**Two-seat electric amphibious rescue vehicle**

**Who and why**
- For beach lifeguard crews who fetch swimmers from the surf and now change from buggy to boat at the waterline.
- One four-wheeled vehicle drives down the beach, into the water and back.

**Use**
- Carries two adults, 160 kg.
- 10 km/h on firm sand; 4 km/h in calm water.
- Climbs and holds on a 10° beach, laden.
- Turns round inside a 5 m circle.
- Two hours on one charge at a mean 1.2 kW, from a 48 V supply.

**Size and mass**
- Station bay: 4.5 m long, 1.7 m high.
- Road limit on a trailer: 2.55 m wide.
- At most 560 kg empty.
- At least 200 mm ground clearance.

**Safety**
- Nothing that a swimmer can reach turns faster than 60 rpm.
- A swimmer can board from either side.
- One stop control within reach of both riders. Drive also stops if the driver goes overboard or the vehicle overturns, without relying on software.
- After a capsize it stays afloat and can be towed up the beach on its wheels, with no seat or control touching the sand.

**Environment**
- Salt water, surf, sand and sun. Electrics to IP67.
- Seals and bearings can be renewed at the station without cutting or welding.

**Volume and cost**
- 100 vehicles a year.
- Build cost up to 25,000 dollars; tooling up to 100,000 dollars in all.

The designer's answer:

**Loads from beach and surf**

My mass budget of 440 kg empty is overrun: the pieces add up to about 544 kg. So I size at the brief's limit, 560 + 160 = 720 kg, or 1,770 N a wheel on average. The riders sit 320 mm behind the middle, so the rear wheels carry somewhat more. Soft sand is taken as 15% rolling resistance. The geometry is laid out hull bottoms up (rider's up is −z); heights below are from the ground, upright.

**A body that rolls either way up**

1. **Wheels drive it in the water too.** A boat hull with a propeller needs a second drive and puts a fast blade beside the swimmer. Paddled wheels use one drive and turn at 40 rpm. They push less well, so the speed afloat stays open.
2. **1,500 mm wheels.** Hull bottom to backrest takes about 1,185 mm. With 225 mm under the hulls and about 90 mm over the seats, the wheels reach past both sides. A 1,200 mm wheel would leave 15 mm to share between them.
3. **Wheelbase 2,500 mm, track 1,950 mm.** This makes 4,000 mm overall and leaves 1,000 mm between the wheels, and 670 mm between their splash guards, for boarding.
4. **Skid steering.** Steered wheels would need pivots and jointed drives in salt water. Fixed ones turn the vehicle on the spot.

**Floats that no shaft passes through**

5. **Each wheel is a closed float.** Inside 630 mm radius alone it displaces about π × (0.63² − 0.11²) × 0.33 = 0.40 m³. Four give 1.6 m³ against 0.72 m³ needed, so it floats capsized.
6. **Two identical hulls, one turned round.** They are 1,720 x 1,160 mm and hang under the frame, so a holed one can be changed.
7. **Rotomoulded HDPE for wheels, hulls, guards and seats.** Walls are 3.2 to 7.5 mm. Each family needs one mould, which saves tooling; blow-mould tools this large would not pay at 200 to 400 pieces a year. The process wants generous radii and loose tolerances, so fixings are spin-welded bosses and shims take up the wheel's width.
8. **An EPDM channel is the tread.** It straddles a ridge on the wheel and is held by twenty binding screws, so it can be replaced alone.

**610 N m at each wheel**

9. **Demand.** Level sand: 0.15 × 7,060 N × 0.75 m / 4 = 199 N m. A 10° slope adds 230 N m. Turning on the spot takes 1,770 N × 0.75 m × 1.25/1.585 = 1,045 N m times friction: 630 at 0.6, 840 at 0.8.
10. **Drive.** A 4.8 N m motor through 150:1 at 85% gives 610 N m; the 7.7 N m limit gives 980. The gearbox is rated at 650 and the coupling at 660 N m. Four equal sets mean one spare to stock.
11. **Brake.** 4 N m × 150 = 600 N m holds against the slope's 230.
12. **Wheel loads stay off the gearbox.** A jaw coupling joins it to a stub shaft on two bearings 134 mm apart, in an aluminium cartridge. The outer 6210 locates; the inner 6009 floats.
13. **Shaft and flange are one 316 forging.** A welded flange would put its weld root under rotating bending, and turning from 170 mm bar would start with 50 kg of steel. Weight and pull make 2,065 N × 0.214 m = 442 N m, or 36 MPa where the 50 mm seat meets the collar, whose 4 mm radius about doubles that. Under the outer bearing, 0.261 m in, it is 44.
14. **Sand seals.** Two lip seals with grease between them run on a chromed sleeve that is renewed with them. A V-ring turns with the sleeve and wipes the seal cover's face.

**A frame sized for the metal beside its welds**

15. **Welded 6061 tube.** Steel tube of equal size weighs nearly three times as much. Each side has two 44.45 x 5 mm rails 245 mm apart; uprights and step posts have 6.35 mm walls. I allow about 110 MPa beside welds.
16. **Tow hoops.** With all brakes shut, a tow takes 4 × 600 / 0.75 = 3.2 kN, plus the gearboxes' friction and any slope. Braces lead it into the seat rails.
17. **Dry motor trunks.** Folded 5052 sheet is welded between the axle plates. It houses two drives and cools their drivers.

**Power and stopping**

18. **Battery.** 48 V × 60 Ah = 2.9 kWh, against 2.4 kWh asked. Four drivers at 35 A plus the 12 V supply draw about 145 A, under a 175 A fuse.
19. **Hard-wired stop.** Mushroom button, driver's lanyard and 45° tilt switch are in series. Opening any one drops the contactor, the brakes and the drivers' torque inputs.
20. **Cables.** They run in conduits beside the footboard and along crossmembers, enter through glands and cross no turning joint.

**Making**

- Frame tube: sawn, coped, drilled, TIG welded, powder coated. Hoops, handrails and console arm: bent.
- Plates, lids, trunks, tray and footboard: laser cut, folded where needed; no tooling.
- Cartridge, bell, cover, spacer, sleeve and release bush: turned. Shaft: forged, then turned and milled.
- Boxes and console: moulded PC-ABS.
- Wheel hub: laser-cut aluminium disc and ring, welded to a sawn drum; a second disc is screwed on.
- Tread band: extruded, vulcanised endless. Centre cap: milled HDPE.
- Bought: motors, gearboxes, brakes, couplings, bearings, seals, drivers, battery, switchgear, pumps, boarding ladders, anchor gear, fasteners.

**Assembly and service**

1. Weld the frame with its trunks; leak-test; coat.
2. Fit drivers, relays, pumps and glands in the trunks.
3. Weld the fittings into the floats; leak-test; bolt on the hulls.
4. Build each shaft into its cartridge on the bench.
5. Fit bells, cartridges and drives; bells and drives go in through the 920 x 220 mm hatch openings. Fit the guards.
6. Connect the trunk leads; close the hatches.
7. Fit the tray with its boxes, then battery, footboard, console and seats; wire and test every stop. Hold each rolled boarding ladder up against its step bar, and push its two straps over both from the bar's ends.
8. Fit the wheels, and lash on the anchor bag.

To renew seals and bearings, take off the wheel, unscrew the cartridge and draw it outward, which parts the jaw coupling. On the bench, jack the coupling's clamp ring loose, lift its hub off, undo the cover's screws and slide the shaft out.

**Check against the brief**

- Payload 160 kg: not shown yet. The stresses in the frame's welds and the HDPE wheels, with fatigue and creep, must be worked out before the load test.
- Length 4,000 of 4,500, width 2,365 of 2,550, height 1,500 of 1,700 mm: met.
- Mass: about 544 kg as drawn and 552 with the anchor gear, over my budget but under 560; the brake release and the other changes named at the end must fit into the 8 kg left. To be weighed. The loads given here, and the load and fatigue tests, count the full 720 kg laden.
- Ground clearance 225 mm under the hulls: met. The splash guards clear about 205 as drawn, but moulding spread and the wheels' flex can use up those 5 mm, so their lower ends must be shortened.
- Firm sand: 40 rpm gives 11.3 km/h; met by calculation.
- Calm water: about 4.5 km/h estimated with splash guards over the inner paddles only, clear of the water. These span both rows and hang in the front wheels' wash over 185 of the 340 mm that the paddles dip, which costs thrust. If that share of the front wheels' thrust is lost, 0.5 × 185/340 = 27% of the whole, the speed falls to about 4.5 × √0.73 = 3.8 km/h, short of the 4 asked. So the guards must be reshaped to pass the wash, or the paddles enlarged, and the speed then tried. It barely stems a 1 m/s current and is no craft for a strong rip. So it carries an anchor, to hold it until a boat comes. In a 2 m/s rip the 0.7 m² under water drags with about 0.5 × 1,025 × 2² × 0.7 × 1.2 = 1.7 kN. A fluke anchor rated for twice that in sand, 2 m of chain and 30 m of 10 mm line, at most 8 kg in all, lie in a bag lashed inside the front tow hoop, with the line made fast to the hoop. Breaking waves pull harder; its hold in surf is to be tried. It lies about 2 m ahead of the seats, so a rider must climb forward between the front wheels to drop it, with the drive stopped; this is to be tried too.
- 10° beach: 430 of 610 N m; met.
- Turning circle 2 × √(1.94² + 1.13²) = 4.5 m of 5: met; on sand it takes about 630 N m, a little over the rated 610 but only for seconds, and on dry concrete about 840 of the 980 N m peak.
- Two hours at 1.2 kW, 48 V: met while the battery keeps 2.4 / 2.9 = 83% of its capacity; below that it must be renewed. Full speed on soft sand takes about 3.9 kW at the motors' shafts and empties the battery in under 45 minutes.
- Reachable speed 40 rpm: met, though a paddle can still strike. Splash guards over the inner row alone would leave the outer paddles open to whoever boards, so they span both rows and reach down beside the boarding gap to about 205 mm above the ground, which is about 185 mm under water. How their fixings bear a breaking wave is to be tested. Legs hang deeper, and the wheels' outer faces and their sides toward bow and stern stay open, so the crew must be drilled to stop the wheels before a swimmer comes within reach. Whether a drill is enough, or these sides need guards too, is open until the buyer answers.
- Boarding: a step each side, but at about the waterline, too high for a swimmer's foot. So a webbing ladder hangs from each step bar, its lower rung half a metre under water; ashore it is rolled up, 285 mm above the ground. Let down, it is too short to reach a wheel round the splash guards. It can swing in under the vehicle; to be tested.
- Stops: met by the circuit; the button stands between the riders, about 400 mm ahead of their backrests.
- Capsize: floats, but does not right itself. The tilt switch shuts the brakes, so it rolls only after the four release screws are turned in; they are then underneath, about 550 mm up, so a safe tow is missed. The brakes must instead be freed from either end, standing clear, with the tow line taut; how the pulls leave the trunks watertight has to be worked out. On firm sand about 90 mm stay free under the seats, 200 mm under the joystick and 75 mm under the splash guards; soft sand is to be tested.
- IP67, corrosion and sun: to be tested. First, stainless steel must be insulated from bare aluminium, and HDPE and PC-ABS need UV-stable grades; neither is specified yet.
- Seals and bearings: renewable with screws and pullers; met.
- 100 a year: the processes suit it.
- Cost: neither the build (25,000 dollars) nor the tooling (100,000) is costed yet; both need quotes before release. Shared moulds, laser-cut plates and four equal drives serve it; the moulds for boxes and console, at 100 a year, work against it.
- Shaft life: skid turns raise the collar radius to about 185 MPa and the undercut at the hub's spigot to about 205. Annealed 316 starts to yield at about 205 and endures far less in sea water. So the shaft needs larger radii or a duplex steel forging, and then a fatigue test in sea water.
- Hulls: pushed under to the deck, a 5 mm wall would see an estimated 25 MPa at the ends of the bottom grooves, and HDPE starts to yield at 20. The wall is therefore 7.5 mm, which adds about 26 kg for both hulls. That leaves 25 × (5/7.5)² = 11 MPa if the wall only bends there, and 25 × 5/7.5 = 17 if it only stretches. Sun-warmed HDPE yields sooner, so that case must be worked out, then tested.

**Helpers under the frame**

The model that follows leaves out the anchor gear, which is bought and lashed on. It still lacks the brake release from the ends, the changes to the splash guards and the shaft, the insulation between stainless steel and aluminium, and the UV-stable grades. Until these are worked out, the vehicle can't go into service.

design.py (build123d, millimetres) builds the pieces and their assembly, and ends with product, the parts list, where each made piece names the folder of its shop programs. Its other words: bodies: what moves as one, the first standing still; joins: how the copies of a body hold; joints: a tree, each at 0 in the pose drawn; couples: gears, screws, belts and cables; rolls: how it runs on the floor; cables: drawn only; order: each copy with the way it comes from, and how far; show: about six seconds of the product at work; along: threaded on before the wire is fixed; carries: the load of its use; yearly: how many are made in a year; spec: the ratings, loads, sizes and flows of such a product; drives: what moves each axis; tools: tool points with their payload; tolerances: datums, sizes and fits that matter, by piece. Part 1 of 4:

FILE: design.py
import functools
import math

from build123d import *

# The vehicle lies hull bottoms up, as after a capsize: the rider's "up" is -z, and the front is +x.

# Wheels
WHEEL_R, WHEELBASE = 750, 2500
AXLE_Z = WHEEL_R
WHEEL_WALL, WHEEL_HALF, FIELD_HALF = 5, 185, 177  # half its width over the bosses, and at the edge of the middle field
FIELD_R, FIELD_STEP = 465, 18  # each face's flat middle field ends in a low step
BAND_W, BAND_T = 60, 38
BAND_WALL = 10
BAND_SHORT, BAND_STRETCH = 0.08, 1  # the band is made 8% short and stretched on; it is drawn 1 mm into its seat
RIDGE_R, RIDGE_HALF, RIDGE_ROUND, RIDGE_FOOT = WHEEL_R - BAND_WALL + BAND_STRETCH, 20.5, 14, 704  # the band straddles this ridge
BAND_BOLTS, BAND_CIRCLE, RIDGE_HOLE, RIDGE_TUBE_WALL = 20, 1444, 12, 2.5  # binding screws through both lips, in tubes that are welded across the ridge
BARREL_D, BARREL_L, BARREL_THREAD, BINDING_HEAD, BINDING_H = 6.4, 58, 15, 16, 2.5  # the barrel's length sets the lips' squeeze
PADDLES, PADDLE_W, PADDLE_ROOT, PADDLE_R, PADDLE_HALF = 10, 60, 400, 697, 152
PADDLE_PITCH, WHEEL_PHASE = 360 / PADDLES, -12
CAP_D, CAP_T, CAP_RIM, CAP_DISH, CAP_ROUND, CAP_BORE, CAP_HOLE = 400, 12, 24, 3, 6, 27, 19
CAP_POCKET, CAP_POCKET_DEPTH = 22, 6
VENT_R, VENT_THREAD, VENT_HOLE, VENT_FLANGE, VENT_HEAD = 300, 12, 18, 32, 3

# Hub
DRUM_D, DRUM_WALL, DISC_D, DISC_LOBE, DISC_T, CLAMP_T = 215.9, 3.2, 236, 25, 9.53, 4.76
DRUM_RING_T, CLAMP_CIRCLE, HUB_CIRCLE, HUB_SPIGOT = 15.88, 182, 140, 90
SHIM_T, SHIMS = 1.9, 2  # none to four of them suit the hub to the moulding, whose width strays by 1%
DRUM_L = 2 * WHEEL_HALF - DRUM_RING_T - SHIMS * SHIM_T
WHEEL_CIRCLE, HUB_FLAT_R = 330, 210  # six bosses in a flat of each face
HUB_BORE, HUB_LAND, HUB_DRAFT, HUB_ROUND = 216.5, 40, 2, 16  # the bore's waist cools on a mandrel, and centres the wheel on the drum

# Frame; its walls suit the metal beside the welds, at 2 g or with one wheel in the air
RAIL_D, RAIL_Y, LOWER_Z, UPPER_Z, LOWER_L, UPPER_L = 44.45, 550, 615, 860, 3300, 3660
TUBE_D, TUBE_CORNER, COPE_TIP = 38.1, 4.5, 13
TUBE_WALL, UPRIGHT_WALL, BEARER_WALL, CONDUIT_WALL, BRACE_WALL, WELD_VENT = 5, 6.35, 3.2, 2, 3, 4
UPPER_CROSS_X, LOWER_CROSS_X, UPRIGHT_X = 950, 1550, 690
END_X, HOOP_Y, HOOP_H, HOOP_TIP = 1790, 300, 400, 11
BRACE_D, BRACE_X = 31.75, 1585  # a brace leads the tow from each leg of a hoop into the seat rail
BRACE_L, BRACE_ANGLE = math.hypot(END_X - BRACE_X, RAIL_Y - HOOP_Y), math.degrees(math.atan2(RAIL_Y - HOOP_Y, END_X - BRACE_X))
STEP_Y, STEP_Z, STEP_L = 750, 1130, 470
LADDER_ROLL, LADDER_L, LADDER_LOOP, WEBBING_W = 60, 300, 120, 25  # a boarding ladder, rolled up under each step bar in two straps
POST_L, POST_LEAN = math.hypot(STEP_Y - RAIL_Y, STEP_Z - LOWER_Z), math.atan2(STEP_Y - RAIL_Y, STEP_Z - LOWER_Z)
STRUT_L = (UPPER_Z - LOWER_Z) * math.sin(POST_LEAN)
PLATE_T, PLATE_L, PLATE_WAIST, PLATE_LAP = 12.7, 460, 340, 14
TAB_T, TAB_NOSE, TAB_W, TAB_REACH, TAB_X = 6.35, 30, 110, 55, (260, 620, 1030, 1470, 1700)
BEARER_HOLES, RIVET_HOLE, RIVET_SINK, ACCESS_HOLE = (-390, -130, 130, 390), 11, 12.6, 18
CONDUIT_X, CONDUIT_L, CONDUIT_Y, CONDUIT_Z = 410, 940, 455, UPPER_Z - TUBE_D  # on the bearers, either side of the footboard
TIE_Y, TIE_T, TIE_W, BUNDLE_D, LEAD_D = (170, 350), 1.5, 8, 29, 8.5  # cable ties
INSERTS = {6: (10, 16, 16), 8: (12, 20, 22), 10: (15, 22, 26)}  # thread: body, length, flange
BOSSES = {8: (28, 44), 10: (34, 60)}  # thread: body and flange of the spin-weld boss that carries an insert in a moulding
INSERT_HEAD, FOAM_T = 3.2, 5
FOAM_FITTED = INSERT_HEAD  # an insert's flange stops the squeeze at 36%
PLATE_OUT = RAIL_Y - RAIL_D / 2
PLATE_IN = PLATE_OUT - PLATE_T

# Splash guards, about the axle
GUARD_Y, GUARD_W, GUARD_T, GUARD_WALL, GUARD_IN, GUARD_R = 700, 440, 44, 3.2, 650, 915  # wide enough for both rows of paddles
GUARD_ARC, GUARD_MIDDLE = 85, 5.5  # from 48 degrees above the axle to 37 below it, the rider's way up
GUARD_SCREWS, ARM_R = [(775, -120), (775, 120), (695, 0)], 780
GUARD_VENT = (845, 0)
ARM_ANGLE = math.asin((AXLE_Z - LOWER_Z) / ARM_R)
ARM_X, ARM_L = WHEELBASE / 2 - ARM_R * math.cos(ARM_ANGLE), GUARD_Y - INSERT_HEAD - PLATE_T - RAIL_Y

# Hulls
HULL_X, HULL_L, HULL_W, HULL_WALL, HULL_ROUND = 980, 1730, 1170, 7.5, 90
CHINE_Z, KEEL_Z, CROWN, TUMBLE = 975, 1275, 30, 20
DECK_Z = UPPER_Z + RAIL_D / 2 + TAB_T
BOSS_Z, RECESS_D, RECESS_RAMP, RECESS_ROUND = DECK_Z + INSERT_HEAD, 66, 4, 6  # each boss lies flush in a recess, so that the deck's edge bears on the tabs
SHOULDER_Y, SHOULDER_Z, KNEE_X = HULL_W / 2 - HULL_ROUND - 45, KEEL_Z - HULL_ROUND - CROWN, HULL_L / 2 - HULL_ROUND - 160
GROOVE_Y, GROOVE_W, GROOVE_FLOOR, GROOVE_DEPTH = 200, 220, 90, 105
PLUG_THREAD, PLUG_HOLE, PLUG_FLANGE, PLUG_HEAD, PLUG_PAD, FINE_PITCH = 20, 28, 44, 3, 1, 1.5
PLUGS = [Plane((KNEE_X - 25, -SHOULDER_Y, SHOULDER_Z), z_dir=(0, -0.6, 0.8)).offset(HULL_ROUND + PLUG_PAD), Plane((-50, SHOULDER_Y, SHOULDER_Z), z_dir=(0, 0.7, 0.7)).offset(HULL_ROUND + PLUG_PAD)]
BREATHER_AT, BREATHER_THREAD, BREATHER_HOLE = (50, 110), 32, 40  # on the deck, 220 above the laden waterline
HULL_SCREWS = [(x - HULL_X, y * (RAIL_Y - TAB_REACH)) for x in TAB_X for y in (-1, 1)]
RIB_Y, RIB_L, RIB_R, RIB_DEPTH = (-220, 0, 220), 1300, 70, 20

# Motor trunks, each welded between two axle plates; heights count from its floor, the rider's way up
TRUNK_FLOOR, TRUNK_HALF, TRUNK_H, TRUNK_T, TRUNK_RIM_T, TRUNK_RIM_LAP = 865, 155, 253, 3.04, 4.76, 5
TRUNK_TOP, AXLE_H = TRUNK_H + TRUNK_RIM_T, TRUNK_FLOOR - AXLE_Z
OPENING_L, OPENING_W, OPENING_R, HATCH_L, HATCH_W, HATCH_T, HATCH_EDGE = 920, 220, 30, 1010, 314, 3.04, 22
HATCH_TOP = TRUNK_TOP + INSERT_HEAD + HATCH_T
HATCH_SCREWS = [(x * (HATCH_W / 2 - HATCH_EDGE), y / 7 * (HATCH_L / 2 - HATCH_EDGE)) for x in (-1, 0, 1) for y in range(-7, 8, 2) if x or abs(y) == 7]
# What its inner wall (toward the riders) and its outer wall carry: each unit's height and place along the axle, and its screws about that
DRIVER_AT, DRIVER_H, DRIVER_SCREWS = [(174, -210), (174, 210)], 45, [(x, y) for x in (-42, 42) for y in (-75, 75)]
DRIVER_SOCKETS, SOCKET_H = {"supply": (-43, 20), "CAN": (-21, 12), "phases": (0, 18), "brake": (21, 10), "Hall": (41, 12)}, 10  # place, diameter
JUNCTION_AT, JUNCTION_H, JUNCTION_SCREWS = (162, 0), 30, [(0, -22), (0, 22)]
JUNCTION_SOCKETS = [(-9, -20), (-9, 20), (-9, 0), (13, 16), (13, -16), (13, 0)]  # two drivers, controller, probe, pump, brake relay
RELAY_AT, RELAY_SOCKETS = (220, 0), [(-11, -20), (-11, 20), (11, -20), (11, 20), (-11, 0)]  # from two drivers, to two brakes, coil
TRUNK_GLANDS = [(43, -45, 20), (43, 45, 20), (80, 0, 16)]  # with the thread
PUMP_AT, PUMP_SCREWS = (175, 150), [(0, -50), (0, 50)]
PICKUP_AT, PICKUP_SCREWS = (75, 0), [(0, -20), (0, 20)]
OUTLET_AT, HOSE_Z = (175, 290), 28
INNER_SCREWS = [(a + x, b + y) for (a, b), screws in [*((at, DRIVER_SCREWS) for at in DRIVER_AT), (JUNCTION_AT, JUNCTION_SCREWS), (RELAY_AT, JUNCTION_SCREWS)] for x, y in screws]
OUTER_SCREWS = [(a + x, b + y) for (a, b), screws in [(PUMP_AT, PUMP_SCREWS), (PICKUP_AT, PICKUP_SCREWS)] for x, y in screws]

# Wheel joint, from the axle plate outward
BEARING_BORE, BEARING_D, BEARING_W, BEARING_SHOULDER = 50, 90, 20, 83  # 6210, which locates the shaft
FLOAT_BORE, FLOAT_D, FLOAT_W, FLOAT_ROOM = 45, 75, 16, 2  # 6009, which floats in its seat
BEARING_SPAN = 134  # as far as a boring bar reaches in one chucking
SEAL_BORE, OUTER_SEAL_D, INNER_SEAL_D, SEAL_W, V_RING_W = 62, 75, 80, 10, 9  # lip seals 62 x 75 x 10 and 62 x 80 x 10, V-ring V-60S as fitted
ABUTMENT_D, COLLAR_L, GREASE_L = 57.2, 5, 6  # the 6210's abutment is also where the seals' lead-in starts (DIN 3760)
FIT, PRESS, LEAD = 0.05, 0.02, 1  # a spigot's play, a seat's interference, a lead-in chamfer
SHRINK, SEAL_GRIP = 0.03, 0.3  # the bore of the gearbox's coupling hub is under size, a lip seal's case over size
CARTRIDGE_L, CARTRIDGE_D, CARTRIDGE_WAIST, CARTRIDGE_RELIEF = 200, 126, 100, 100
FLANGE_D, FLANGE_T, FLANGE_FLATS, FLANGE_CIRCLE, SPIGOT_D, SPIGOT_L = 190, 16, 168, 160, 120, PLATE_T + 5
FLANGE_GROOVE, GROOVE_WIDE, GROOVE_DEEP = 134.5, 3.4, 1.9  # O-ring 130 x 2.5, which clings to the groove's inner wall
SCREW_GLAND_D, SCREW_GLAND_DEEP, SCREW_SEAL_T = 17.8, 1.5, 1.5  # O-ring 14 x 2, tight in its gland, round each screw, and a bonded seal under the head
COVER_T, COVER_SPIGOT, COVER_LIP, COVER_CIRCLE, END_PLAY = 26, 4, 3, 112, 0.15
COVER_GLAND_D, COVER_GLAND_DEEP = 96, 1.5  # O-ring 90 x 2
STAR_T, STAR_H, STAR_R, STAR_LOBE, HUB_WASHER_T = 12.7, 21, 50, 15, 2.5
STAR_D, SHAFT_WAIST, COLLAR_D, COLLAR_ROUND = HUB_CIRCLE + 2 * STAR_LOBE, 40, 72, 4
UNDERCUT_ROUND, UNDERCUT_DEEP, UNDERCUT_W, UNDERCUT_ANGLE = 1.6, 1.5, 3.5, 45  # the radius at the spigot's root lies clear of the hub disc's square edge
LAND_L = COLLAR_L + V_RING_W + COVER_T + COVER_SPIGOT
NUT_Z = -LAND_L - BEARING_SPAN - (BEARING_W + FLOAT_W) / 2
THREAD_L, THREAD_PITCH, LOCKNUT_H = 14, 1.5, 10  # locknut KM9
COUPLING_D, COUPLING_BOSS, COUPLING_L, COUPLING_GAP, COUPLING_BORE, COUPLING_FLANGE = 82, 70, 45, 24, 40, 16  # jaw coupling, series 450
CONE_D, CONE_TIP, CONE_GAP, CONE_CIRCLE, CONE_SINK, JACK_ANGLE = 52, 49, 3, 66, 8.5, 22  # the clamping cone of the shaft's hub
KEY_W, KEY_H, KEY_L, KEY_DEPTH = 12, 8, 40, 5  # DIN 6885 A
SHAFT_END = NUT_Z - THREAD_L - COUPLING_L
KEY_Z = SHAFT_END + COUPLING_L / 2
BELL_L, BELL_D, BELL_WAIST, BELL_FLANGE, BELL_FOOT, BELL_SINK, WEEP_D = 85, 185, 132, 24, 18, 13.6, 8
BELL_SCALLOP_R, BELL_SCALLOP_ROOT, PILOT_L = 36, 68, 8
GEARBOX_L, GEARBOX_SIZE, GEARBOX_FLANGE, GEARBOX_PILOT, GEARBOX_CIRCLE, RATIO = 175, 142, 15, 130, 165, 150
MOTOR_L, MOTOR_SIZE, MOTOR_CORNERS, MOTOR_D, MOTOR_FLANGE, MOTOR_PILOT, MOTOR_CIRCLE, MOTOR_SHAFT, MOTOR_THREAD, ROTOR_D = 150, 100, 135, 96, 10, 95, 115, 19, 18, 54
BRAKE_D, BRAKE_L, BRAKE_CIRCLE, BRAKE_SHAFT, BRAKE_FLAT, MOTOR_KEY = 76, 42, 64, 12, 4.5, 6
# A thumb screw through the hatch turns each brake's release lever, and holds it there
LEVER_Z, RELEASE_X, RELEASE_TRAVEL, RELEASE_GAP, RELEASE_L, RELEASE_THREAD, DOME_H = -30, 60, 14, 1, 60, 36, 24
BUSH_D, BUSH_H, BUSH_SHANK, BUSH_THREAD, BUSH_BORE, BUSH_SEAL_T, BUSH_SEAL_FITTED = 32, 20, 16, 12, 12.2, 2, 1.7
BUSH_GROOVE_D, BUSH_GROOVE_Z, BUSH_GROOVE_W = 15.2, 13, 2.5  # O-ring 12 x 2
LEVER_REACH = HATCH_TOP + BUSH_SEAL_FITTED - BUSH_SHANK - DOME_H - RELEASE_GAP - AXLE_H
# Stations along the axle, from the vehicle's middle
COVER_Y = PLATE_OUT + CARTRIDGE_L
STAR_Y = COVER_Y + COVER_T + V_RING_W + COLLAR_L
DISC_Y = STAR_Y + STAR_T
WHEEL_Y = DISC_Y + DISC_T + WHEEL_HALF  # half of the 1,950 track
CLAMP_Y = WHEEL_Y + WHEEL_HALF
GEARBOX_Y = PLATE_IN - BELL_L
MOTOR_Y = GEARBOX_Y - GEARBOX_L
BRAKE_Y = MOTOR_Y - MOTOR_L
SPIDER_Y = STAR_Y + SHAFT_END - COUPLING_GAP / 2

# The rider's side
SHEET_T, FLOOR_T, SHEET_CORNER = 2.28, 3.42, 10
BEND_R = {SHEET_T: 3, TRUNK_T: 4, FLOOR_T: 4.5}
FLOOR_Z = UPPER_Z - TUBE_D / 2
SEAT_X, SEAT_Y, SEAT_W, SEAT_CHEEK, SEAT_WALL, SEAT_BEARERS = -320, 275, 540, 45, 4, 200
BRACKET_L, BRACKET_LEG, BRACKET_T, BRACKET_X = 310, 38.1, 3.175, SEAT_BEARERS - TUBE_D / 2
BRACKET_SCREWS, BRACKET_NUTS, BRACKET_NUT_Z = [(-130, 24), (130, 24)], (-80, 80), TUBE_D / 2 - INSERT_HEAD
SEAT_SCREWS = [(end * (BRACKET_X - b), a) for end in (-1, 1) for a, b in BRACKET_SCREWS]
SEAT_BREATHER = (0, 0)  # under the pan
SEAT_BEARER_HOLES = [side * SEAT_Y + y for side in (-1, 1) for y in BRACKET_NUTS]
SEAT_SIDE = [(-250, 0, 36), (260, 0, 36), (260, 140, 45), (-90, 155, 70), (-210, 510, 40), (-320, 490, 40)]
TRAY_W, TRAY_L, TRAY_LIP, TRAY_BOLTS = 358, 1032, 22, 160
TRAY_SCREWS = [(x * TRAY_BOLTS, y) for x in (-1, 1) for y in BEARER_HOLES]
BATTERY_W, BATTERY_L, BATTERY_H, MAT_W = 260, 500, 190, 18
MAT_OUTLINE = (BATTERY_W - 10, BATTERY_L - 10, MAT_W + 5)
BATTERY_SOCKETS, BATTERY_THREAD, BATTERY_PLUG_L, BATTERY_PLAY = [(217, 100), (180, 100)], 24, 50, 0.4
DATA_SOCKET = (-200, 100)
STRAP_W, STRAP_HALF, STRAP_FOOT, STRAP_H = 60, BATTERY_W / 2 + BATTERY_PLAY, 171, BATTERY_H + FOAM_FITTED
STOP_L, STOP_LEG, STOP_T, STOP_SCREWS = 160, 25.4, 3.175, [(-55, 15), (55, 15)]
FLOOR_X, FLOOR_BOLTS, FLOOR_FRONT, FLOOR_W, FLOOR_GAP, TOE_L, TOE_ANGLE = 360, 400, 445, 860, 3, 110, 50
FLOOR_BACK = FLOOR_X - SEAT_X - TRAY_W / 2 - FLOOR_GAP  # its heel lip stands against the battery tray's
FLOOR_SCREWS = [(x * FLOOR_BOLTS, y) for x in (-1, 0, 1) for y in BEARER_HOLES]
FLOOR_DRAINS = [(100 * x, 130 * y) for x in (-3, -2, -1, 1, 2, 3) for y in range(-3, 4)]
HANDRAIL_X, HANDRAIL_HALF, HANDRAIL_D, HANDRAIL_H, HANDRAIL_TIP, HANDRAIL_LEAN = -190, 140, 31.75, 320, 16.5, 26  # one beside each seat, leaning outboard
TUBE_BEND = {HANDRAIL_D: 95, TUBE_D: 115}
CONSOLE_ARM_X, CONSOLE_ARM_FOOT, CONSOLE_ARM_TOP, CONSOLE_ARM_H = SEAT_X + SEAT_BEARERS + TUBE_D / 2, 70, 150, 2 * TUBE_BEND[TUBE_D]  # its root, its two straights, and the rise between them
CONSOLE_AT = -20  # from the arm's root: between the seats, the joystick 340 and the stop button 410 ahead of the backrests
LEAD_OFF = (TUBE_D + LEAD_D) / 2 + TIE_T
BOX_L, BOX_W, BOX_H, BOX_Y, BOX_WALL, BOX_ROUND, BOX_RIM, RIM_T, PAD_Z, DRAFT = 250, 190, 104, 385, 3, 12, 15, 4, 12, 1
BOX_FEET = [(x * 107, y * 72) for x in (-1, 1) for y in (-1, 1)]
CORD_D, CORD_GROOVE, CORD_DEEP, CORD_OUT = 3, 4, 2.3, 1
COLLAR_OUT, COLLAR_DEEP = 6.5, 6  # a collar under the cord's groove
LID_BOSS_H, GUSSET_H, GUSSET_T, GUSSET_PITCH = 11.5, 24, 2.2, 5.4  # two gussets tie each lid boss to the wall
CONSOLE_L, CONSOLE_W, CONSOLE_H, CONSOLE_BOLTS, SADDLE_Z = 120, 240, 70, 40, -2
SPREADER_D, SPREADER_L = 10, 36  # keeps the console's screws from crushing the tube
SPREADER_TOP = math.sqrt((TUBE_D / 2 - TUBE_WALL) ** 2 - (SPREADER_D / 2) ** 2)
CONSOLE_GLAND, PANEL_HOLES = 31, [(0, 12), (0, 85), (-35, -26), (35, -26)]  # stop button, joystick, lanyard switch, sounder; the console's -Y is ahead
GAUGE_AT, GAUGE_D, GAUGE_DEPTH = (0, -75), 52, 26
PANEL_HOLE, PANEL_KEY_W, PANEL_KEY_OVER = 22.5, 3.2, 24.1  # IEC 60947-5-1 mounting hole and key recess
# Power box: the middle of each unit, its screws about that, and the bus bars from post to post
POST_H, LINK_PITCH, LINK_W, LINK_T = 46, 50, 18, 3.04
FUSE_AT, FUSE_SCREWS = (-55, -52), [(0, -17), (0, 17)]
ISOLATOR_AT, ISOLATOR_SCREWS = (50, -52), [(-34, 18), (34, -18)]
CONTACTOR_AT, CONTACTOR_SCREWS = (75, -2), [(-32, 0), (32, 0)]
BLOCK_AT, BLOCK_SCREWS = (-30, 34), [(-54, 16), (54, -16)]
LINKS = [(-15, -52, 0), (90, -27, 90), (35, -2, 0)]
LUGS, LUG_D, LUG_L = [(-70, -52), (-70, -2)], 12.5, 35  # the battery's plus and minus lead, each in line with its gland
LUG_Z = PAD_Z + POST_H + LUG_D / 2
POWER_SCREWS = [(a + x, b + y) for (a, b), screws in [(FUSE_AT, FUSE_SCREWS), (ISOLATOR_AT, ISOLATOR_SCREWS), (CONTACTOR_AT, CONTACTOR_SCREWS), (BLOCK_AT, BLOCK_SCREWS)] for x, y in screws]
POWER_GLANDS = [*((-1, y, LUG_Z, 20) for _, y in LUGS), *((wall, y, 38, 20) for wall in (1, -1) for y in (34, 68)), (-1, 32, 82, 16), (-1, 66, 82, 16)]  # wall, y, z, thread
# Control box
BOARD_AT, BOARD_L, BOARD_W, BOARD_T, BOARD_HOLE = (38, 0), 110, 84, 1.6, 3.2
BOARD_SCREWS = [(x * (BOARD_L / 2 - 5), y * (BOARD_W / 2 - 5)) for x in (-1, 1) for y in (-1, 1)]
SOCKETS = {"J1": (-28, -34), "J2": (-48, 18), "J3": (48, 18), "J4": (-28, 35), "J5": (48, -14), "J6": (-48, -14), "J8": (30, 35)}
CONVERTER_AT, CONVERTER_SCREWS = (-62, -40), [(0, -43), (0, 43)]
TILT_AT, TILT_SCREWS = (-65, 58), [(-27, 0), (27, 0)]
CONTROL_SCREWS = [(a + x, b + y) for (a, b), screws in [(CONVERTER_AT, CONVERTER_SCREWS), (TILT_AT, TILT_SCREWS)] for x, y in screws]
DATA_GLAND = 52
CONTROL_GLANDS = [*((math.copysign(1, x), y, 68, 16) for x, y in map(SOCKETS.get, ("J3", "J5", "J2", "J6"))), (-1, -52, 30, 16), (-1, DATA_GLAND, 68, 16)]

UP, DOWN = (Align.CENTER, Align.CENTER, Align.MIN), (Align.CENTER, Align.CENTER, Align.MAX)
CORE = {6: 5}


def rounded(points):
    """A flat face through (x, y, corner radius) points."""
    with BuildSketch() as s:
        Polygon(*[p[:2] for p in points], align=None)
        for x, y, r in points:
            if r > 0:
                fillet(s.vertices().sort_by_distance((x, y, 0))[0], r)
    face = s.sketch.face()
    return face if face.normal_at().Z > 0 else -face


def inset(points, t):
    """A counter-clockwise outline of (x, y, corner radius) points, moved in by t."""
    out = []
    for a, b, c in zip(points[-1:] + points[:-1], points, points[1:] + points[:1]):
        u, v = (Vector(b[:2]) - Vector(a[:2])).normalized(), (Vector(c[:2]) - Vector(b[:2])).normalized()
        shift = (Vector(-u.Y, u.X) + Vector(-v.Y, v.X)) * (t / (1 + u.dot(v)))
        out.append((b[0] + shift.X, b[1] + shift.Y, b[2] and b[2] - t * math.copysign(1, u.cross(v).Z)))
    return out


def creases(part):
    """The edges at which two faces meet at an angle."""
    sides = {}
    for face in part.faces():
        for edge in face.edges():
            sides.setdefault(edge, []).append(face)
    return [e for e, f in sides.items() if len(f) == 2 and f[0].normal_at(e @ 0.5).get_angle(f[1].normal_at(e @ 0.5)) > 5]


def ring_of(circle, count, start=0):
    return [(circle / 2 * math.cos(math.radians(a)), circle / 2 * math.sin(math.radians(a))) for a in (start + 360 * k / count for k in range(count))]


def turned(*points):
    """A solid of revolution about Z through (diameter, z) points."""
    with BuildPart() as p:
        with BuildSketch(Plane.XZ):
            add(rounded([(d / 2, z, 0) for d, z in points]))
        revolve(axis=Axis.Z)
    return p.part


def ring(outside, bore, low, high):
    return turned((bore, low), (outside, low), (outside, high), (bore, high))


def blind_thread(size, depth):
    """The room of a tapped hole that runs down from z = 0."""
    return turned((0, 0), (size, 0), (size, -depth), (CORE[size], -depth), (CORE[size], -depth - 4), (0, -depth - 4 - 0.3 * CORE[size]))


# ---- Wheels

HUB_FACE = WHEEL_HALF - INSERT_HEAD
WHEEL_SCREWS, BAND_SCREWS = ring_of(WHEEL_CIRCLE, 6, 30), ring_of(BAND_CIRCLE, BAND_BOLTS)
WHEEL_BOSSES = [Plane((x, y, face * HUB_FACE), z_dir=(0, 0, face)) for face in (-1, 1) for x, y in ring_of(WHEEL_CIRCLE, 6, 30 - WHEEL_PHASE)]


@functools.cache
def wheel_skin(t=0):
    """The wheel's outside, moved in by t: a lens with ten paddles on each face, the rows staggered; Z is outboard.
    Its flanks run straight up into the ridge, so that they carry the ground's load in their own plane."""
    mouth = HUB_BORE / 2 + (HUB_FACE - HUB_LAND / 2) * math.tan(math.radians(HUB_DRAFT))
    side = [(RIDGE_R, RIDGE_HALF, RIDGE_ROUND), (RIDGE_FOOT, RIDGE_HALF, 14), (630, 132, 120), (FIELD_R + FIELD_STEP, FIELD_HALF - FIELD_STEP / 2, 30), (FIELD_R, FIELD_HALF, 30),
            (HUB_FLAT_R, HUB_FACE, 0), (mouth, HUB_FACE, HUB_ROUND), (HUB_BORE / 2, HUB_LAND / 2, 0)]
    outline = [(r, -w, c) for r, w, c in side[::-1]] + side
    fin = [(PADDLE_ROOT, 0, 0), (PADDLE_R, 0, 0), (PADDLE_R - 5, PADDLE_HALF, 30), (PADDLE_ROOT, PADDLE_HALF + 10, 0)]
    with BuildPart() as paddle:
        with BuildSketch(Plane.XZ):
            add(rounded(inset(fin, t)))
        extrude(amount=PADDLE_W / 2 - t, both=True)
        fillet(paddle.edges().filter_by(lambda e: abs(e.center().Y) > 1 and e.center().X > PADDLE_ROOT + 20 and e.center().Z > 20), 24 - t)
    with BuildPart() as p:
        with BuildSketch(Plane.XZ):
            add(rounded(inset(outline, t)))
        revolve(axis=Axis.Z)
        with PolarLocations(0, PADDLES, start_angle=PADDLE_PITCH / 4):
            add(paddle.part)
        with PolarLocations(0, PADDLES, start_angle=-PADDLE_PITCH / 4):
            add(paddle.part, rotation=(180, 0, 0))
        fillet(creases(p.part), 14 + t)
    return p.part


DISH_SLOPE = (HUB_FACE - FIELD_HALF) / (FIELD_R - HUB_FLAT_R)
VENT = Plane((0, VENT_R, -HUB_FACE + (VENT_R - HUB_FLAT_R) * DISH_SLOPE), z_dir=(0, DISH_SLOPE, -1))


def make_wheel_body():
    """Both faces are bolted to the hub, steel insert on aluminium, so that weight, torque and side force pass in the plane of their walls."""
    with BuildPart() as p:
        add(wheel_skin())
        add(wheel_skin(WHEEL_WALL), mode=Mode.SUBTRACT)
        with Locations(VENT):
            Cylinder(VENT_HOLE / 2, 4 * WHEEL_WALL, mode=Mode.SUBTRACT)
        with Locations(*WHEEL_BOSSES):
            Cylinder(BOSSES[10][0] / 2, 4 * WHEEL_WALL, mode=Mode.SUBTRACT)
        with Locations(*BAND_SCREWS):
            Cylinder(RIDGE_HOLE / 2, BAND_W, mode=Mode.SUBTRACT)
    return p.part


def make_ridge_tube():
    """Fused to the wall at both ends, it keeps the float shut where a band screw passes"""
    with BuildPart() as p:
        Cylinder(RIDGE_HOLE / 2, 2 * RIDGE_HALF)
        Hole(RIDGE_HOLE / 2 - RIDGE_TUBE_WALL)
    return p.part


def make_tread_band():
    """A channel extrusion of 80 Shore A, curved into a hoop and vulcanised endless; its lips are bolted to both sides of the ridge."""
    with BuildPart() as p:
        with BuildSketch(Plane.XZ):
            with Locations((WHEEL_R, 0)):  # a stock section with square shoulders
                Rectangle(BAND_T, BAND_W, align=(Align.MAX, Align.CENTER))
            with Locations((WHEEL_R - BAND_WALL, 0)):
                Rectangle(BAND_T, BAND_W - 2 * BAND_WALL, align=(Align.MAX, Align.CENTER), mode=Mode.SUBTRACT)
        revolve(axis=Axis.Z)
        with Locations(*BAND_SCREWS):
            Hole(BARREL_D / 2)
    return p.part


def make_centre_cap():
    with BuildPart() as p:
        Cylinder(CAP_D / 2, CAP_T, align=UP)
        fillet(p.edges().sort_by(Axis.Z)[-1], CAP_ROUND)
        with Locations((0, 0, CAP_T)):
            Hole(CAP_D / 2 - CAP_RIM, CAP_DISH)
        Hole(CAP_BORE / 2)
        with PolarLocations(CLAMP_CIRCLE / 2, 6):
            Hole(CAP_HOLE / 2)
        with Locations(*WHEEL_SCREWS):
            Cylinder(CAP_POCKET / 2, CAP_POCKET_DEPTH, align=UP, mode=Mode.SUBTRACT)
    return p.part


def disc_outline():
    """Six lobes, each with the hole of a wheel screw."""
    with BuildSketch() as s:
        Circle(DISC_D / 2)
        with PolarLocations(WHEEL_CIRCLE / 2, 6, start_angle=30):
            Circle(DISC_LOBE)
            Rectangle(WHEEL_CIRCLE / 4, 2 * DISC_LOBE, align=(Align.MAX, Align.CENTER))
        fillet(s.vertices().filter_by(lambda v: abs(math.hypot(v.X, v.Y) - DISC_D / 2) < 0.01), 20)
        with Locations(*WHEEL_SCREWS):
            Circle(12 / 2, mode=Mode.SUBTRACT)
    return s.sketch


def make_hub_disc():
    with BuildPart() as p:
        with BuildSketch():
            add(disc_outline())
            Circle(HUB_SPIGOT / 2 + 0.15, mode=Mode.SUBTRACT)
            with PolarLocations(HUB_CIRCLE / 2, 6, start_angle=30):
                Circle(13.5 / 2, mode=Mode.SUBTRACT)
        extrude(amount=DISC_T)
    return p.part


def make_hub_drum():
    with BuildPart() as p:
        Cylinder(DRUM_D / 2, DRUM_L, align=UP)
        Hole(DRUM_D / 2 - DRUM_WALL)
    return p.part


def drum_ring_outline():
    with BuildSketch() as s:
        Circle(DRUM_D / 2 - DRUM_WALL / 2)  # the weld lies in the step
        Circle(CLAMP_CIRCLE / 2 - 3, mode=Mode.SUBTRACT)
        with PolarLocations(CLAMP_CIRCLE / 2, 6):
            Circle(13)
        fillet(s.vertices().filter_by(lambda v: abs(math.hypot(v.X, v.Y) - CLAMP_CIRCLE / 2 + 3) < 0.01), 8)
    return s.sketch


def make_drum_ring():
    with BuildPart() as p:
        extrude(drum_ring_outline(), amount=DRUM_RING_T)
        with PolarLocations(CLAMP_CIRCLE / 2, 6):
            Hole(10 / 2)
    return p.part


def make_hub_shim():
    with BuildPart() as p:
        extrude(drum_ring_outline(), amount=SHIM_T)
        with PolarLocations(CLAMP_CIRCLE / 2, 6):
            Hole(11 / 2)
    return p.part


def make_clamp_disc():
    with BuildPart() as p:
        with BuildSketch():
            add(disc_outline())
            Circle(INSERTS[10][0] / 2, mode=Mode.SUBTRACT)
            with PolarLocations(CLAMP_CIRCLE / 2, 6):
                Circle(11 / 2, mode=Mode.SUBTRACT)
            with PolarLocations(52, 6, start_angle=30):
                Circle(19, mode=Mode.SUBTRACT)
        extrude(amount=CLAMP_T)
    return p.part


# ---- Wheel joint

SEAT_D, FLOAT_SEAT_D = BEARING_BORE + PRESS, FLOAT_BORE + PRESS  # both m6, for bearings of clearance C3
# From the coupling's end to the flange: coupling seat, thread, the two bearing seats with a clear taper between them, collar.
SHAFT_INBOARD = [(COUPLING_BORE - 2 * LEAD, SHAFT_END), (COUPLING_BORE, SHAFT_END + LEAD), (COUPLING_BORE, NUT_Z - THREAD_L), (FLOAT_BORE - 2, NUT_Z - THREAD_L), (FLOAT_BORE, NUT_Z - THREAD_L + 1)]
SHAFT_RELIEF = [(FLOAT_BORE, NUT_Z - 2), (FLOAT_BORE - 2.4, NUT_Z - 2), (FLOAT_BORE - 2.4, NUT_Z + 1), (FLOAT_SEAT_D, NUT_Z + 1)]
SHAFT_SEATS = [(FLOAT_SEAT_D, NUT_Z + FLOAT_W + 10), (SHAFT_WAIST, NUT_Z + FLOAT_W + 18), (SHAFT_WAIST, NUT_Z + FLOAT_W + 30), (BEARING_BORE - LEAD, -LAND_L - BEARING_W - 6), (SEAT_D, -LAND_L - BEARING_W - 4), (SEAT_D, -COLLAR_L)]
SHAFT_COLLAR = [(COLLAR_D, -COLLAR_L), (STAR_D, 0)]  # it backs sleeve and V-ring, and tapers out into the flange
SHAFT_UNDERCUT = [(HUB_SPIGOT - 2 * UNDERCUT_DEEP, STAR_T + z) for z in (0, UNDERCUT_W - UNDERCUT_DEEP / math.tan(math.radians(UNDERCUT_ANGLE)))] + [(HUB_SPIGOT, STAR_T + UNDERCUT_W)]
SHAFT_SPIGOT = [(HUB_SPIGOT, STAR_H - LEAD), (HUB_SPIGOT - 2 * LEAD, STAR_H)]
HUB_SCREWS, CENTRE_DEPTH = ring_of(HUB_CIRCLE, 6, 30), 4


def star_outline():
    """Six lobes for the hub's screws; a driver passes between them to the screws of cover and cartridge."""
    with BuildSketch() as s:
        Circle(STAR_R)
        with PolarLocations(HUB_CIRCLE / 2, 6, start_angle=30):
            Circle(STAR_LOBE)
            Rectangle(30, 2 * STAR_LOBE, align=(Align.MAX, Align.CENTER))
        fillet(s.vertices().filter_by(lambda v: abs(math.hypot(v.X, v.Y) - STAR_R) < 0.01), 10)
    return s.sketch


def make_stub_shaft():
    """Shaft and wheel flange are one forging, so that no seam or fit carries the wheel's rotating bending"""
    with BuildPart() as p:
        add(turned((0, SHAFT_END + CENTRE_DEPTH), (2 * CENTRE_DEPTH * math.tan(math.radians(30)), SHAFT_END), *SHAFT_INBOARD, *SHAFT_RELIEF, *SHAFT_SEATS, *SHAFT_COLLAR, (STAR_D, STAR_T), *SHAFT_UNDERCUT, *SHAFT_SPIGOT, (0, STAR_H)))
        for (d, z), radius in ((SHAFT_SEATS[-1], COLLAR_ROUND), (SHAFT_UNDERCUT[0], UNDERCUT_ROUND)):
            fillet(p.edges().filter_by(GeomType.CIRCLE).sort_by_distance((d / 2, 0, z))[0], radius)
        with BuildSketch():
            Circle(STAR_D)
            add(star_outline(), mode=Mode.SUBTRACT)
        extrude(amount=STAR_H, both=True, mode=Mode.SUBTRACT)
        with Locations(*HUB_SCREWS):
            Hole(12 / 2)
        with BuildSketch(Plane.YZ.offset(COUPLING_BORE / 2 - KEY_DEPTH)):
            with Locations((0, KEY_Z)):
                SlotOverall(KEY_L, KEY_W, rotation=90)
        extrude(amount=KEY_H, mode=Mode.SUBTRACT)
    return p.part


SPACER_L, SPACER_D, SPACER_NOSE = BEARING_SPAN - (BEARING_W + FLOAT_W) / 2, 58, 53  # the nose is the 6009's abutment
SPACER_OUTSIDE = [(SPACER_NOSE, 0), (SPACER_NOSE, 2), (SPACER_D, 5), (SPACER_D, SPACER_L)]
SPACER_INSIDE = [(BEARING_BORE + 0.3 + LEAD, SPACER_L), (BEARING_BORE + 0.3, SPACER_L - LEAD / 2), (BEARING_BORE + 0.3, 11), (FLOAT_BORE + 0.3, 8), (FLOAT_BORE + 0.3, 0)]


def make_bearing_spacer():
    return turned(*SPACER_OUTSIDE, *SPACER_INSIDE)


SLEEVE_L, SLEEVE_BORE, SLEEVE_CONE = LAND_L - COLLAR_L, BEARING_BORE + 0.1, 5
SLEEVE_GROOVE_D, SLEEVE_GROOVE_Z, SLEEVE_GROOVE_W = 53.1, 6, 3  # O-ring 50 x 2
SLEEVE_OUTSIDE = [(ABUTMENT_D, 0), (SEAL_BORE, SLEEVE_CONE), (SEAL_BORE, SLEEVE_L)]
SLEEVE_INSIDE = [(SLEEVE_BORE + 2 * COLLAR_ROUND, SLEEVE_L), (SLEEVE_BORE, SLEEVE_L - COLLAR_ROUND), (SLEEVE_BORE, 0)]  # the chamfer clears the shaft's radius


def make_seal_sleeve():
    """The seals' track, ground and hard chromed. The locknut clamps it between collar and bearing, and it is renewed with the seals."""
    with BuildPart() as p:
        add(turned(*SLEEVE_OUTSIDE, *SLEEVE_INSIDE))
        add(ring(SLEEVE_GROOVE_D, FLOAT_BORE, SLEEVE_GROOVE_Z, SLEEVE_GROOVE_Z + SLEEVE_GROOVE_W), mode=Mode.SUBTRACT)
    return p.part


SHOULDER_AT, FLOAT_AT = CARTRIDGE_L - COVER_SPIGOT - BEARING_W, STAR_Y + NUT_Z - PLATE_OUT
CARTRIDGE_SPIGOT = [(SPIGOT_D - FIT - 2 * LEAD, -SPIGOT_L), (SPIGOT_D - FIT, -SPIGOT_L + LEAD), (SPIGOT_D - FIT, 0), (FLANGE_D, 0)]
CARTRIDGE_NECK = [(CARTRIDGE_D, FLANGE_T + 4), (CARTRIDGE_WAIST, FLANGE_T + 34), (CARTRIDGE_WAIST, CARTRIDGE_L - 52), (CARTRIDGE_D, CARTRIDGE_L - 25)]
CARTRIDGE_SEATS = [(COVER_GLAND_D, CARTRIDGE_L), (COVER_GLAND_D, CARTRIDGE_L - COVER_GLAND_DEEP), (BEARING_D + LEAD, CARTRIDGE_L - COVER_GLAND_DEEP), (BEARING_D, CARTRIDGE_L - COVER_GLAND_DEEP - LEAD / 2), (BEARING_D, SHOULDER_AT),
                   (BEARING_SHOULDER, SHOULDER_AT), (BEARING_SHOULDER, FLOAT_AT + FLOAT_W + 10), (FLOAT_D, FLOAT_AT + FLOAT_W + FLOAT_ROOM)]
CARTRIDGE_MOUTH = [(FLOAT_D, FLOAT_AT - FLOAT_ROOM), (CARTRIDGE_RELIEF, FLOAT_AT - 20), (CARTRIDGE_RELIEF, -SPIGOT_L)]
COVER_THREAD, BELL_THREAD = 13, 16
COVER_SCREWS, FLANGE_SCREWS, BELL_SCREWS = ring_of(COVER_CIRCLE, 6), ring_of(FLANGE_CIRCLE, 6), ring_of(FLANGE_CIRCLE, 2, 30)


def make_bearing_cartridge():
    with BuildPart() as p:
        add(turned(*CARTRIDGE_SPIGOT, (FLANGE_D, FLANGE_T), (CARTRIDGE_D, FLANGE_T), *CARTRIDGE_NECK, (CARTRIDGE_D, CARTRIDGE_L), *CARTRIDGE_SEATS, *CARTRIDGE_MOUTH))
        Box(2 * FLANGE_D, FLANGE_FLATS, 4 * CARTRIDGE_L, mode=Mode.INTERSECT)  # the flats clear the rails
        add(ring(FLANGE_GROOVE + GROOVE_WIDE, FLANGE_GROOVE - GROOVE_WIDE, 0, GROOVE_DEEP), mode=Mode.SUBTRACT)
        with Locations(*FLANGE_SCREWS):
            Hole(13.5 / 2)
        with Locations(*FLANGE_SCREWS, *BELL_SCREWS):
            Cylinder(SCREW_GLAND_D / 2, SCREW_GLAND_DEEP, align=UP, mode=Mode.SUBTRACT)
        with Locations(*[(x, y, CARTRIDGE_L) for x, y in COVER_SCREWS]):
            add(blind_thread(6, COVER_THREAD), mode=Mode.SUBTRACT)
    return p.part


COVER_FOOT = END_PLAY - COVER_SPIGOT
OUTER_SEAL_Z = COVER_T - COVER_LIP - SEAL_W
INNER_SEAL_Z = OUTER_SEAL_Z - GREASE_L - SEAL_W
COVER_OUTSIDE = [(BEARING_D - FIT - LEAD, COVER_FOOT), (BEARING_D - FIT, COVER_FOOT + LEAD / 2), (BEARING_D - FIT, 0), (CARTRIDGE_D, 0), (CARTRIDGE_D, COVER_T)]
COVER_INSIDE = [(INNER_SEAL_D + 2 * LEAD, COVER_FOOT), (INNER_SEAL_D, COVER_FOOT + 2), (INNER_SEAL_D, INNER_SEAL_Z + SEAL_W), (OUTER_SEAL_D + LEAD, INNER_SEAL_Z + SEAL_W), (OUTER_SEAL_D, INNER_SEAL_Z + SEAL_W + LEAD),
                (OUTER_SEAL_D, OUTER_SEAL_Z + SEAL_W), (SEAL_BORE + 2, OUTER_SEAL_Z + SEAL_W), (SEAL_BORE + 2, COVER_T)]
NIPPLE, NIPPLE_THREAD, GREASE_HOLE = Plane((0, -CARTRIDGE_D / 2, OUTER_SEAL_Z - GREASE_L / 2), z_dir=(0, -1, 0)), 9, 3


def make_seal_cover():
    """Both lips face the sea. Grease goes in between them, and flushes sand out past the outer one."""
    with BuildPart() as p:
        add(turned(*COVER_OUTSIDE, *COVER_INSIDE[::-1]))
        with Locations(*COVER_SCREWS):
            Hole(6.6 / 2)
        with Locations(NIPPLE):
            Cylinder(GREASE_HOLE / 2, CARTRIDGE_D / 2, align=DOWN, mode=Mode.SUBTRACT)
            add(blind_thread(6, NIPPLE_THREAD), mode=Mode.SUBTRACT)
    return p.part


BELL_OUTSIDE = [(FLANGE_D - 2 * LEAD, 0), (FLANGE_D, -LEAD), (FLANGE_D, -BELL_FLANGE), (BELL_WAIST, -BELL_FLANGE), (BELL_WAIST, BELL_FOOT - BELL_L), (BELL_D, BELL_FOOT - BELL_L), (BELL_D, -BELL_L)]
BELL_INSIDE = [(SPIGOT_D + 2 * LEAD, 0), (SPIGOT_D, -LEAD), (SPIGOT_D, PILOT_L + 1 - BELL_L), (GEARBOX_PILOT, PILOT_L + 1 - BELL_L), (GEARBOX_PILOT, -BELL_L + LEAD), (GEARBOX_PILOT + 2 * LEAD, -BELL_L)]
BELL_SCALLOPS = [place for start in (90, 150) for place in ring_of(2 * (BELL_SCALLOP_ROOT + BELL_SCALLOP_R), 2, start)]
WEEP_Z, GEARBOX_SCREWS = -BELL_L / 2, ring_of(GEARBOX_CIRCLE, 4, 45)


def make_gearbox_bell():
    """Two screws of its own hold it to the axle plate; then the cartridge is bolted to it from outside, and the gearbox from inside."""
    with BuildPart() as p:
        add(turned(*BELL_OUTSIDE, *BELL_INSIDE[::-1]))
        with BuildSketch(Plane.XY.offset(-BELL_L)):  # the foot is as square as the gearbox
            Circle(FLANGE_D)
            Rectangle(GEARBOX_SIZE, GEARBOX_SIZE, mode=Mode.SUBTRACT)
        extrude(amount=BELL_FOOT, mode=Mode.SUBTRACT)
        with Locations(*BELL_SCALLOPS):
            Cylinder(BELL_SCALLOP_R, BELL_FLANGE, align=DOWN, mode=Mode.SUBTRACT)
        with Locations(*FLANGE_SCREWS):
            Cylinder(12 / 2, BELL_FLANGE, align=DOWN, mode=Mode.SUBTRACT)
        with Locations(*BELL_SCREWS):
            add(blind_thread(6, BELL_THREAD), mode=Mode.SUBTRACT)
        with Locations(*[(x, y, -BELL_L) for x, y in GEARBOX_SCREWS]):
            Cylinder(10 / 2, BELL_FOOT, align=UP, mode=Mode.SUBTRACT)
        with Locations((0, 0, WEEP_Z)):  # what passes the seals runs out to the leak probe
            Cylinder(WEEP_D / 2, FLANGE_D, rotation=(90, 0, 0), mode=Mode.SUBTRACT)
    return p.part


BUSH_OUTSIDE = [(20 - 2 * LEAD, -BUSH_SHANK), (20, LEAD - BUSH_SHANK), (20, 0), (BUSH_D, 0), (BUSH_D, BUSH_H - LEAD), (BUSH_D - 2 * LEAD, BUSH_H)]

BUSH_INSIDE = [(BUSH_BORE + LEAD, BUSH_H), (BUSH_BORE, BUSH_H - LEAD), (BUSH_BORE, BUSH_THREAD - BUSH_SHANK)]


def make_release_bush():
    """M20 x 1.5 outside and M12 inside; an O-ring seals the thumb screw's plain shank."""
    with BuildPart() as p:
        add(turned(*BUSH_OUTSIDE, *BUSH_INSIDE, (12, BUSH_THREAD - BUSH_SHANK), (12, -BUSH_SHANK)))
        add(ring(BUSH_GROOVE_D, 10, BUSH_GROOVE_Z, BUSH_GROOVE_Z + BUSH_GROOVE_W), mode=Mode.SUBTRACT)
    return p.part


# ---- Frame: welded tube, the ends coped to the rails


def coped(span, wall=TUBE_WALL, ends=2, square=False, d=TUBE_D):
    """A tube along X from a rail's axis at x = 0 to x = span, where a second rail lies if it has two coped ends. The rails run along Z."""
    with BuildPart() as p:
        with BuildSketch(Plane.YZ.offset(COPE_TIP)):
            if square:
                RectangleRounded(TUBE_D, TUBE_D, TUBE_CORNER)
                RectangleRounded(TUBE_D - 2 * wall, TUBE_D - 2 * wall, TUBE_CORNER - wall, mode=Mode.SUBTRACT)
            else:
                Circle(d / 2)
                Circle(d / 2 - wall, mode=Mode.SUBTRACT)
        extrude(amount=span - ends * COPE_TIP)
        with Locations(*[(k * span, 0, 0) for k in range(ends)]):
            Cylinder(RAIL_D / 2, 2 * TUBE_D, mode=Mode.SUBTRACT)
    return p.part


def tube(d, wall, length):
    with BuildPart() as p:
        with BuildSketch(Plane.YZ):
            Circle(d / 2)
            Circle(d / 2 - wall, mode=Mode.SUBTRACT)
        extrude(amount=length / 2, both=True)
    return p.part


def rail_vents(*rows):
    """Holes that vent the welded tubes into a rail, whose +Y is inboard: for each row its way out, and its stations either side of the middle"""
    return [Plane((x, 0, 0), z_dir=out).offset(RAIL_D / 2) for out, stations in rows for x in sorted({end * x for x in stations for end in (-1, 1)})]


SEAT_RAIL_VENTS = rail_vents(((0, 1, 0), [LOWER_CROSS_X]), ((0, 0, 1), [UPRIGHT_X]), ((0, -1, 0), [ARM_X]), ((0, -math.sin(POST_LEAN), math.cos(POST_LEAN)), [0]))
HULL_RAIL_VENTS = rail_vents(((0, 1, 0), [UPPER_CROSS_X, END_X]), ((0, -math.cos(POST_LEAN), -math.sin(POST_LEAN)), [0]))


def rail(length, vents):
    with BuildPart() as p:
        add(tube(RAIL_D, TUBE_WALL, length))
        with Locations(*vents):
            Cylinder(WELD_VENT / 2, 4 * TUBE_WALL, mode=Mode.SUBTRACT)
    return p.part


def make_seat_rail():
    return rail(LOWER_L, SEAT_RAIL_VENTS)


def make_hull_rail():
    return rail(UPPER_L, HULL_RAIL_VENTS)


def make_step_bar():
    return tube(RAIL_D, TUBE_WALL, STEP_L)


def make_conduit():
    return tube(TUBE_D, CONDUIT_WALL, CONDUIT_L)


def make_crossmember():
    return coped(2 * RAIL_Y)


def hoop(d, wall, half, foot, height):
    """A tube bent to a U in the YZ plane, its ends down."""
    with BuildPart() as p:
        with BuildLine(Plane.YZ) as path:
            FilletPolyline((-half, foot), (-half, height), (half, height), (half, foot), radius=TUBE_BEND[d])
        with BuildSketch(Plane((0, -half, foot))):
            Circle(d / 2)
            Circle(d / 2 - wall, mode=Mode.SUBTRACT)
        sweep(path=path.line)
    return p.part


HOOP_VENTS = [Plane((0, side * (HOOP_Y - TUBE_D / 2), TUBE_D), z_dir=(0, -side, 0)) for side in (-1, 1)]


def make_tow_hoop():
    """To tow it, or to hold on to from the water; the end crossmember's axis is Y."""
    with BuildPart() as p:
        add(hoop(TUBE_D, TUBE_WALL, HOOP_Y, HOOP_TIP, HOOP_H))
        Cylinder(TUBE_D / 2, 4 * HOOP_Y, rotation=(90, 0, 0), mode=Mode.SUBTRACT)
        with Locations(*HOOP_VENTS):
            Cylinder(WELD_VENT / 2, 4 * TUBE_WALL, mode=Mode.SUBTRACT)
    return p.part


BRACE_TIPS = (HOOP_TIP, BRACE_L - COPE_TIP - 2)
BRACE_NOTCHES = [(Plane.XY, TUBE_D), (Plane((BRACE_L, 0, 0), z_dir=Vector(1, 0, 0).rotate(Axis.Z, BRACE_ANGLE)), RAIL_D)]


def make_hoop_brace():
    """Along X, from the axis of a hoop's leg to that of the seat rail."""
    with BuildPart() as p:
        with Locations((sum(BRACE_TIPS) / 2, 0, 0)):
            add(tube(BRACE_D, BRACE_WALL, BRACE_TIPS[1] - BRACE_TIPS[0]))
        for place, d in BRACE_NOTCHES:
            with Locations(place):
                Cylinder(d / 2, 4 * RAIL_D, mode=Mode.SUBTRACT)
        with Locations((BRACE_L / 2, 0, 0)):
            Hole(WELD_VENT / 2)
    return p.part


def make_bearer():
    """Square tube: countersunk for rivet nuts on the rider's side, and open opposite for a key and to drain."""
    with BuildPart() as p:
        add(coped(2 * RAIL_Y, BEARER_WALL, square=True))
        with Locations(*[Location((RAIL_Y + y, -TUBE_D / 2, 0), (90, 0, 0)) for y in BEARER_HOLES]):
            CounterSinkHole(RIVET_HOLE / 2, RIVET_SINK / 2, 2 * BEARER_WALL, 90)
        with Locations(*[Location((RAIL_Y + y, TUBE_D / 2, 0), (-90, 0, 0)) for y in BEARER_HOLES]):
            Hole(ACCESS_HOLE / 2, 2 * BEARER_WALL)
    return p.part


def make_seat_bearer():
    """The seats' screws go in level, each through an access hole; the bearer drains at its middle."""
    with BuildPart() as p:
        add(coped(2 * RAIL_Y, BEARER_WALL, square=True))
        with Locations(*[(RAIL_Y + y, 0, TUBE_D / 2) for y in SEAT_BEARER_HOLES]):
            Hole(9 / 2)
            Hole(ACCESS_HOLE / 2, 2 * BEARER_WALL)
        with Locations((RAIL_Y, 0, 0)):
            Cylinder(6 / 2, 2 * TUBE_D, rotation=(90, 0, 0), mode=Mode.SUBTRACT)
    return p.part


def make_upright():
    return coped(UPPER_Z - LOWER_Z, UPRIGHT_WALL, d=RAIL_D)


def make_step_post():
    return coped(POST_L, UPRIGHT_WALL, d=RAIL_D)


def make_guard_arm():
    return coped(ARM_L, ends=1)


HANDRAIL_VENTS = [Plane((0, side * (HANDRAIL_HALF - HANDRAIL_D / 2), 2 * HANDRAIL_D), z_dir=(0, -side, 0)) for side in (-1, 1)]


def make_handrail():
    """A rider's handhold, also for boarding; the seat rail's axis is Y. It lies under water"""
    with BuildPart() as p:
        add(hoop(HANDRAIL_D, TUBE_WALL, HANDRAIL_HALF, HANDRAIL_TIP, HANDRAIL_H))
        Cylinder(RAIL_D / 2, 4 * HANDRAIL_HALF, rotation=(90, 0, 0), mode=Mode.SUBTRACT)
        with Locations(*HANDRAIL_VENTS):
            Cylinder(WELD_VENT / 2, 4 * TUBE_WALL, mode=Mode.SUBTRACT)
    return p.part


CONSOLE_ARM_END = CONSOLE_ARM_FOOT - CONSOLE_ARM_TOP
CONSOLE_SCREWS = [(CONSOLE_AT + end * CONSOLE_BOLTS, 0) for end in (1, -1)]
CONSOLE_ARM_DRAIN = Plane((CONSOLE_ARM_FOOT - TUBE_D - WELD_VENT, 0, -TUBE_D / 2), z_dir=(0, 0, -1))


def make_console_arm():
    """It leaves the front seat bearer, and turns back over the seats' inner cheeks"""
    with BuildPart() as p:
        with BuildLine(Plane.XZ) as path:
            foot = Line((0, 0), (CONSOLE_ARM_FOOT, 0))
            bend = JernArc(foot @ 1, foot % 1, TUBE_BEND[TUBE_D], 180)
            Line(bend @ 1, (CONSOLE_ARM_END, CONSOLE_ARM_H))
        with BuildSketch(Plane.YZ):
            Circle(TUBE_D / 2)
            Circle(TUBE_D / 2 - TUBE_WALL, mode=Mode.SUBTRACT)
        sweep(path=path.line)
        with Locations(*[(x, y, CONSOLE_ARM_H) for x, y in CONSOLE_SCREWS]):
            Cylinder(6.6 / 2, TUBE_D, align=UP, mode=Mode.SUBTRACT)
            Cylinder(SPREADER_D / 2 + 0.1, TUBE_D, align=DOWN, mode=Mode.SUBTRACT)
        with Locations(CONSOLE_ARM_DRAIN):
            Cylinder(WELD_VENT / 2, 4 * TUBE_WALL, mode=Mode.SUBTRACT)
    return p.part


def make_step_gusset():
    """A stub of tube from the hull rail to the step post, which runs along Y; it carries the frame's twist from rail to rail."""
    with BuildPart() as p:
        add(coped(STRUT_L - COPE_TIP, UPRIGHT_WALL, ends=1, d=RAIL_D))
        with Locations((STRUT_L, 0, 0)):
            Cylinder(RAIL_D / 2, 2 * RAIL_D, rotation=(90, 0, 0), mode=Mode.SUBTRACT)
    return p.part


def axle_plate_outline():
    with BuildSketch() as s:
        with Locations((0, (UPPER_Z + LOWER_Z) / 2 - AXLE_Z)):
            RectangleRounded(PLATE_L, UPPER_Z - LOWER_Z + 2 * PLATE_LAP, 12)
            with GridLocations(2 * PLATE_L - PLATE_WAIST, 0, 2, 1):
                RectangleRounded(2 * (PLATE_L - PLATE_WAIST), 200, 55, mode=Mode.SUBTRACT)
        Circle(SPIGOT_D / 2 + 0.4, mode=Mode.SUBTRACT)
        with Locations(*FLANGE_SCREWS):
            Circle(13.5 / 2, mode=Mode.SUBTRACT)
    return s.sketch


def make_axle_plate():
    """Also the end wall of a motor trunk."""
    with BuildPart() as p:
        extrude(axle_plate_outline(), amount=PLATE_T)
        with Locations(*[(x, y, PLATE_T) for x, y in BELL_SCREWS]):
            CounterSinkHole(6.6 / 2, BELL_SINK / 2, counter_sink_angle=90)
    return p.part


def make_hull_tab():
    with BuildPart() as p:
        with BuildSketch():
            half = [(TAB_NOSE, -TAB_NOSE, 8), (TAB_W / 2, TAB_REACH - 15, 8), (TAB_W / 2, TAB_REACH + 12, 8)]
            add(rounded(half + [(-x, y, r) for x, y, r in half[::-1]]))
            Circle(16 / 2, mode=Mode.SUBTRACT)  # room for the hull's shrinkage and the frame's draw
        extrude(amount=TAB_T)
    return p.part


def make_guard_plate():
    """The same either way up: the arm is welded to one side of its middle."""
    a = math.radians(GUARD_MIDDLE) - ARM_ANGLE
    x, y = ARM_R * math.cos(a), GUARD_SCREWS[1][1]
    with BuildPart() as p:
        with BuildSketch():
            add(rounded([(x + 40, -y - 30, 20), (x + 40, y + 30, 20), (x - 30, y + 30, 20), (GUARD_SCREWS[2][0] - 28, 0, 40), (x - 30, -y - 30, 20)]))
            with Locations(*GUARD_SCREWS):
                Circle(10 / 2, mode=Mode.SUBTRACT)
        extrude(amount=PLATE_T)
    return p.part
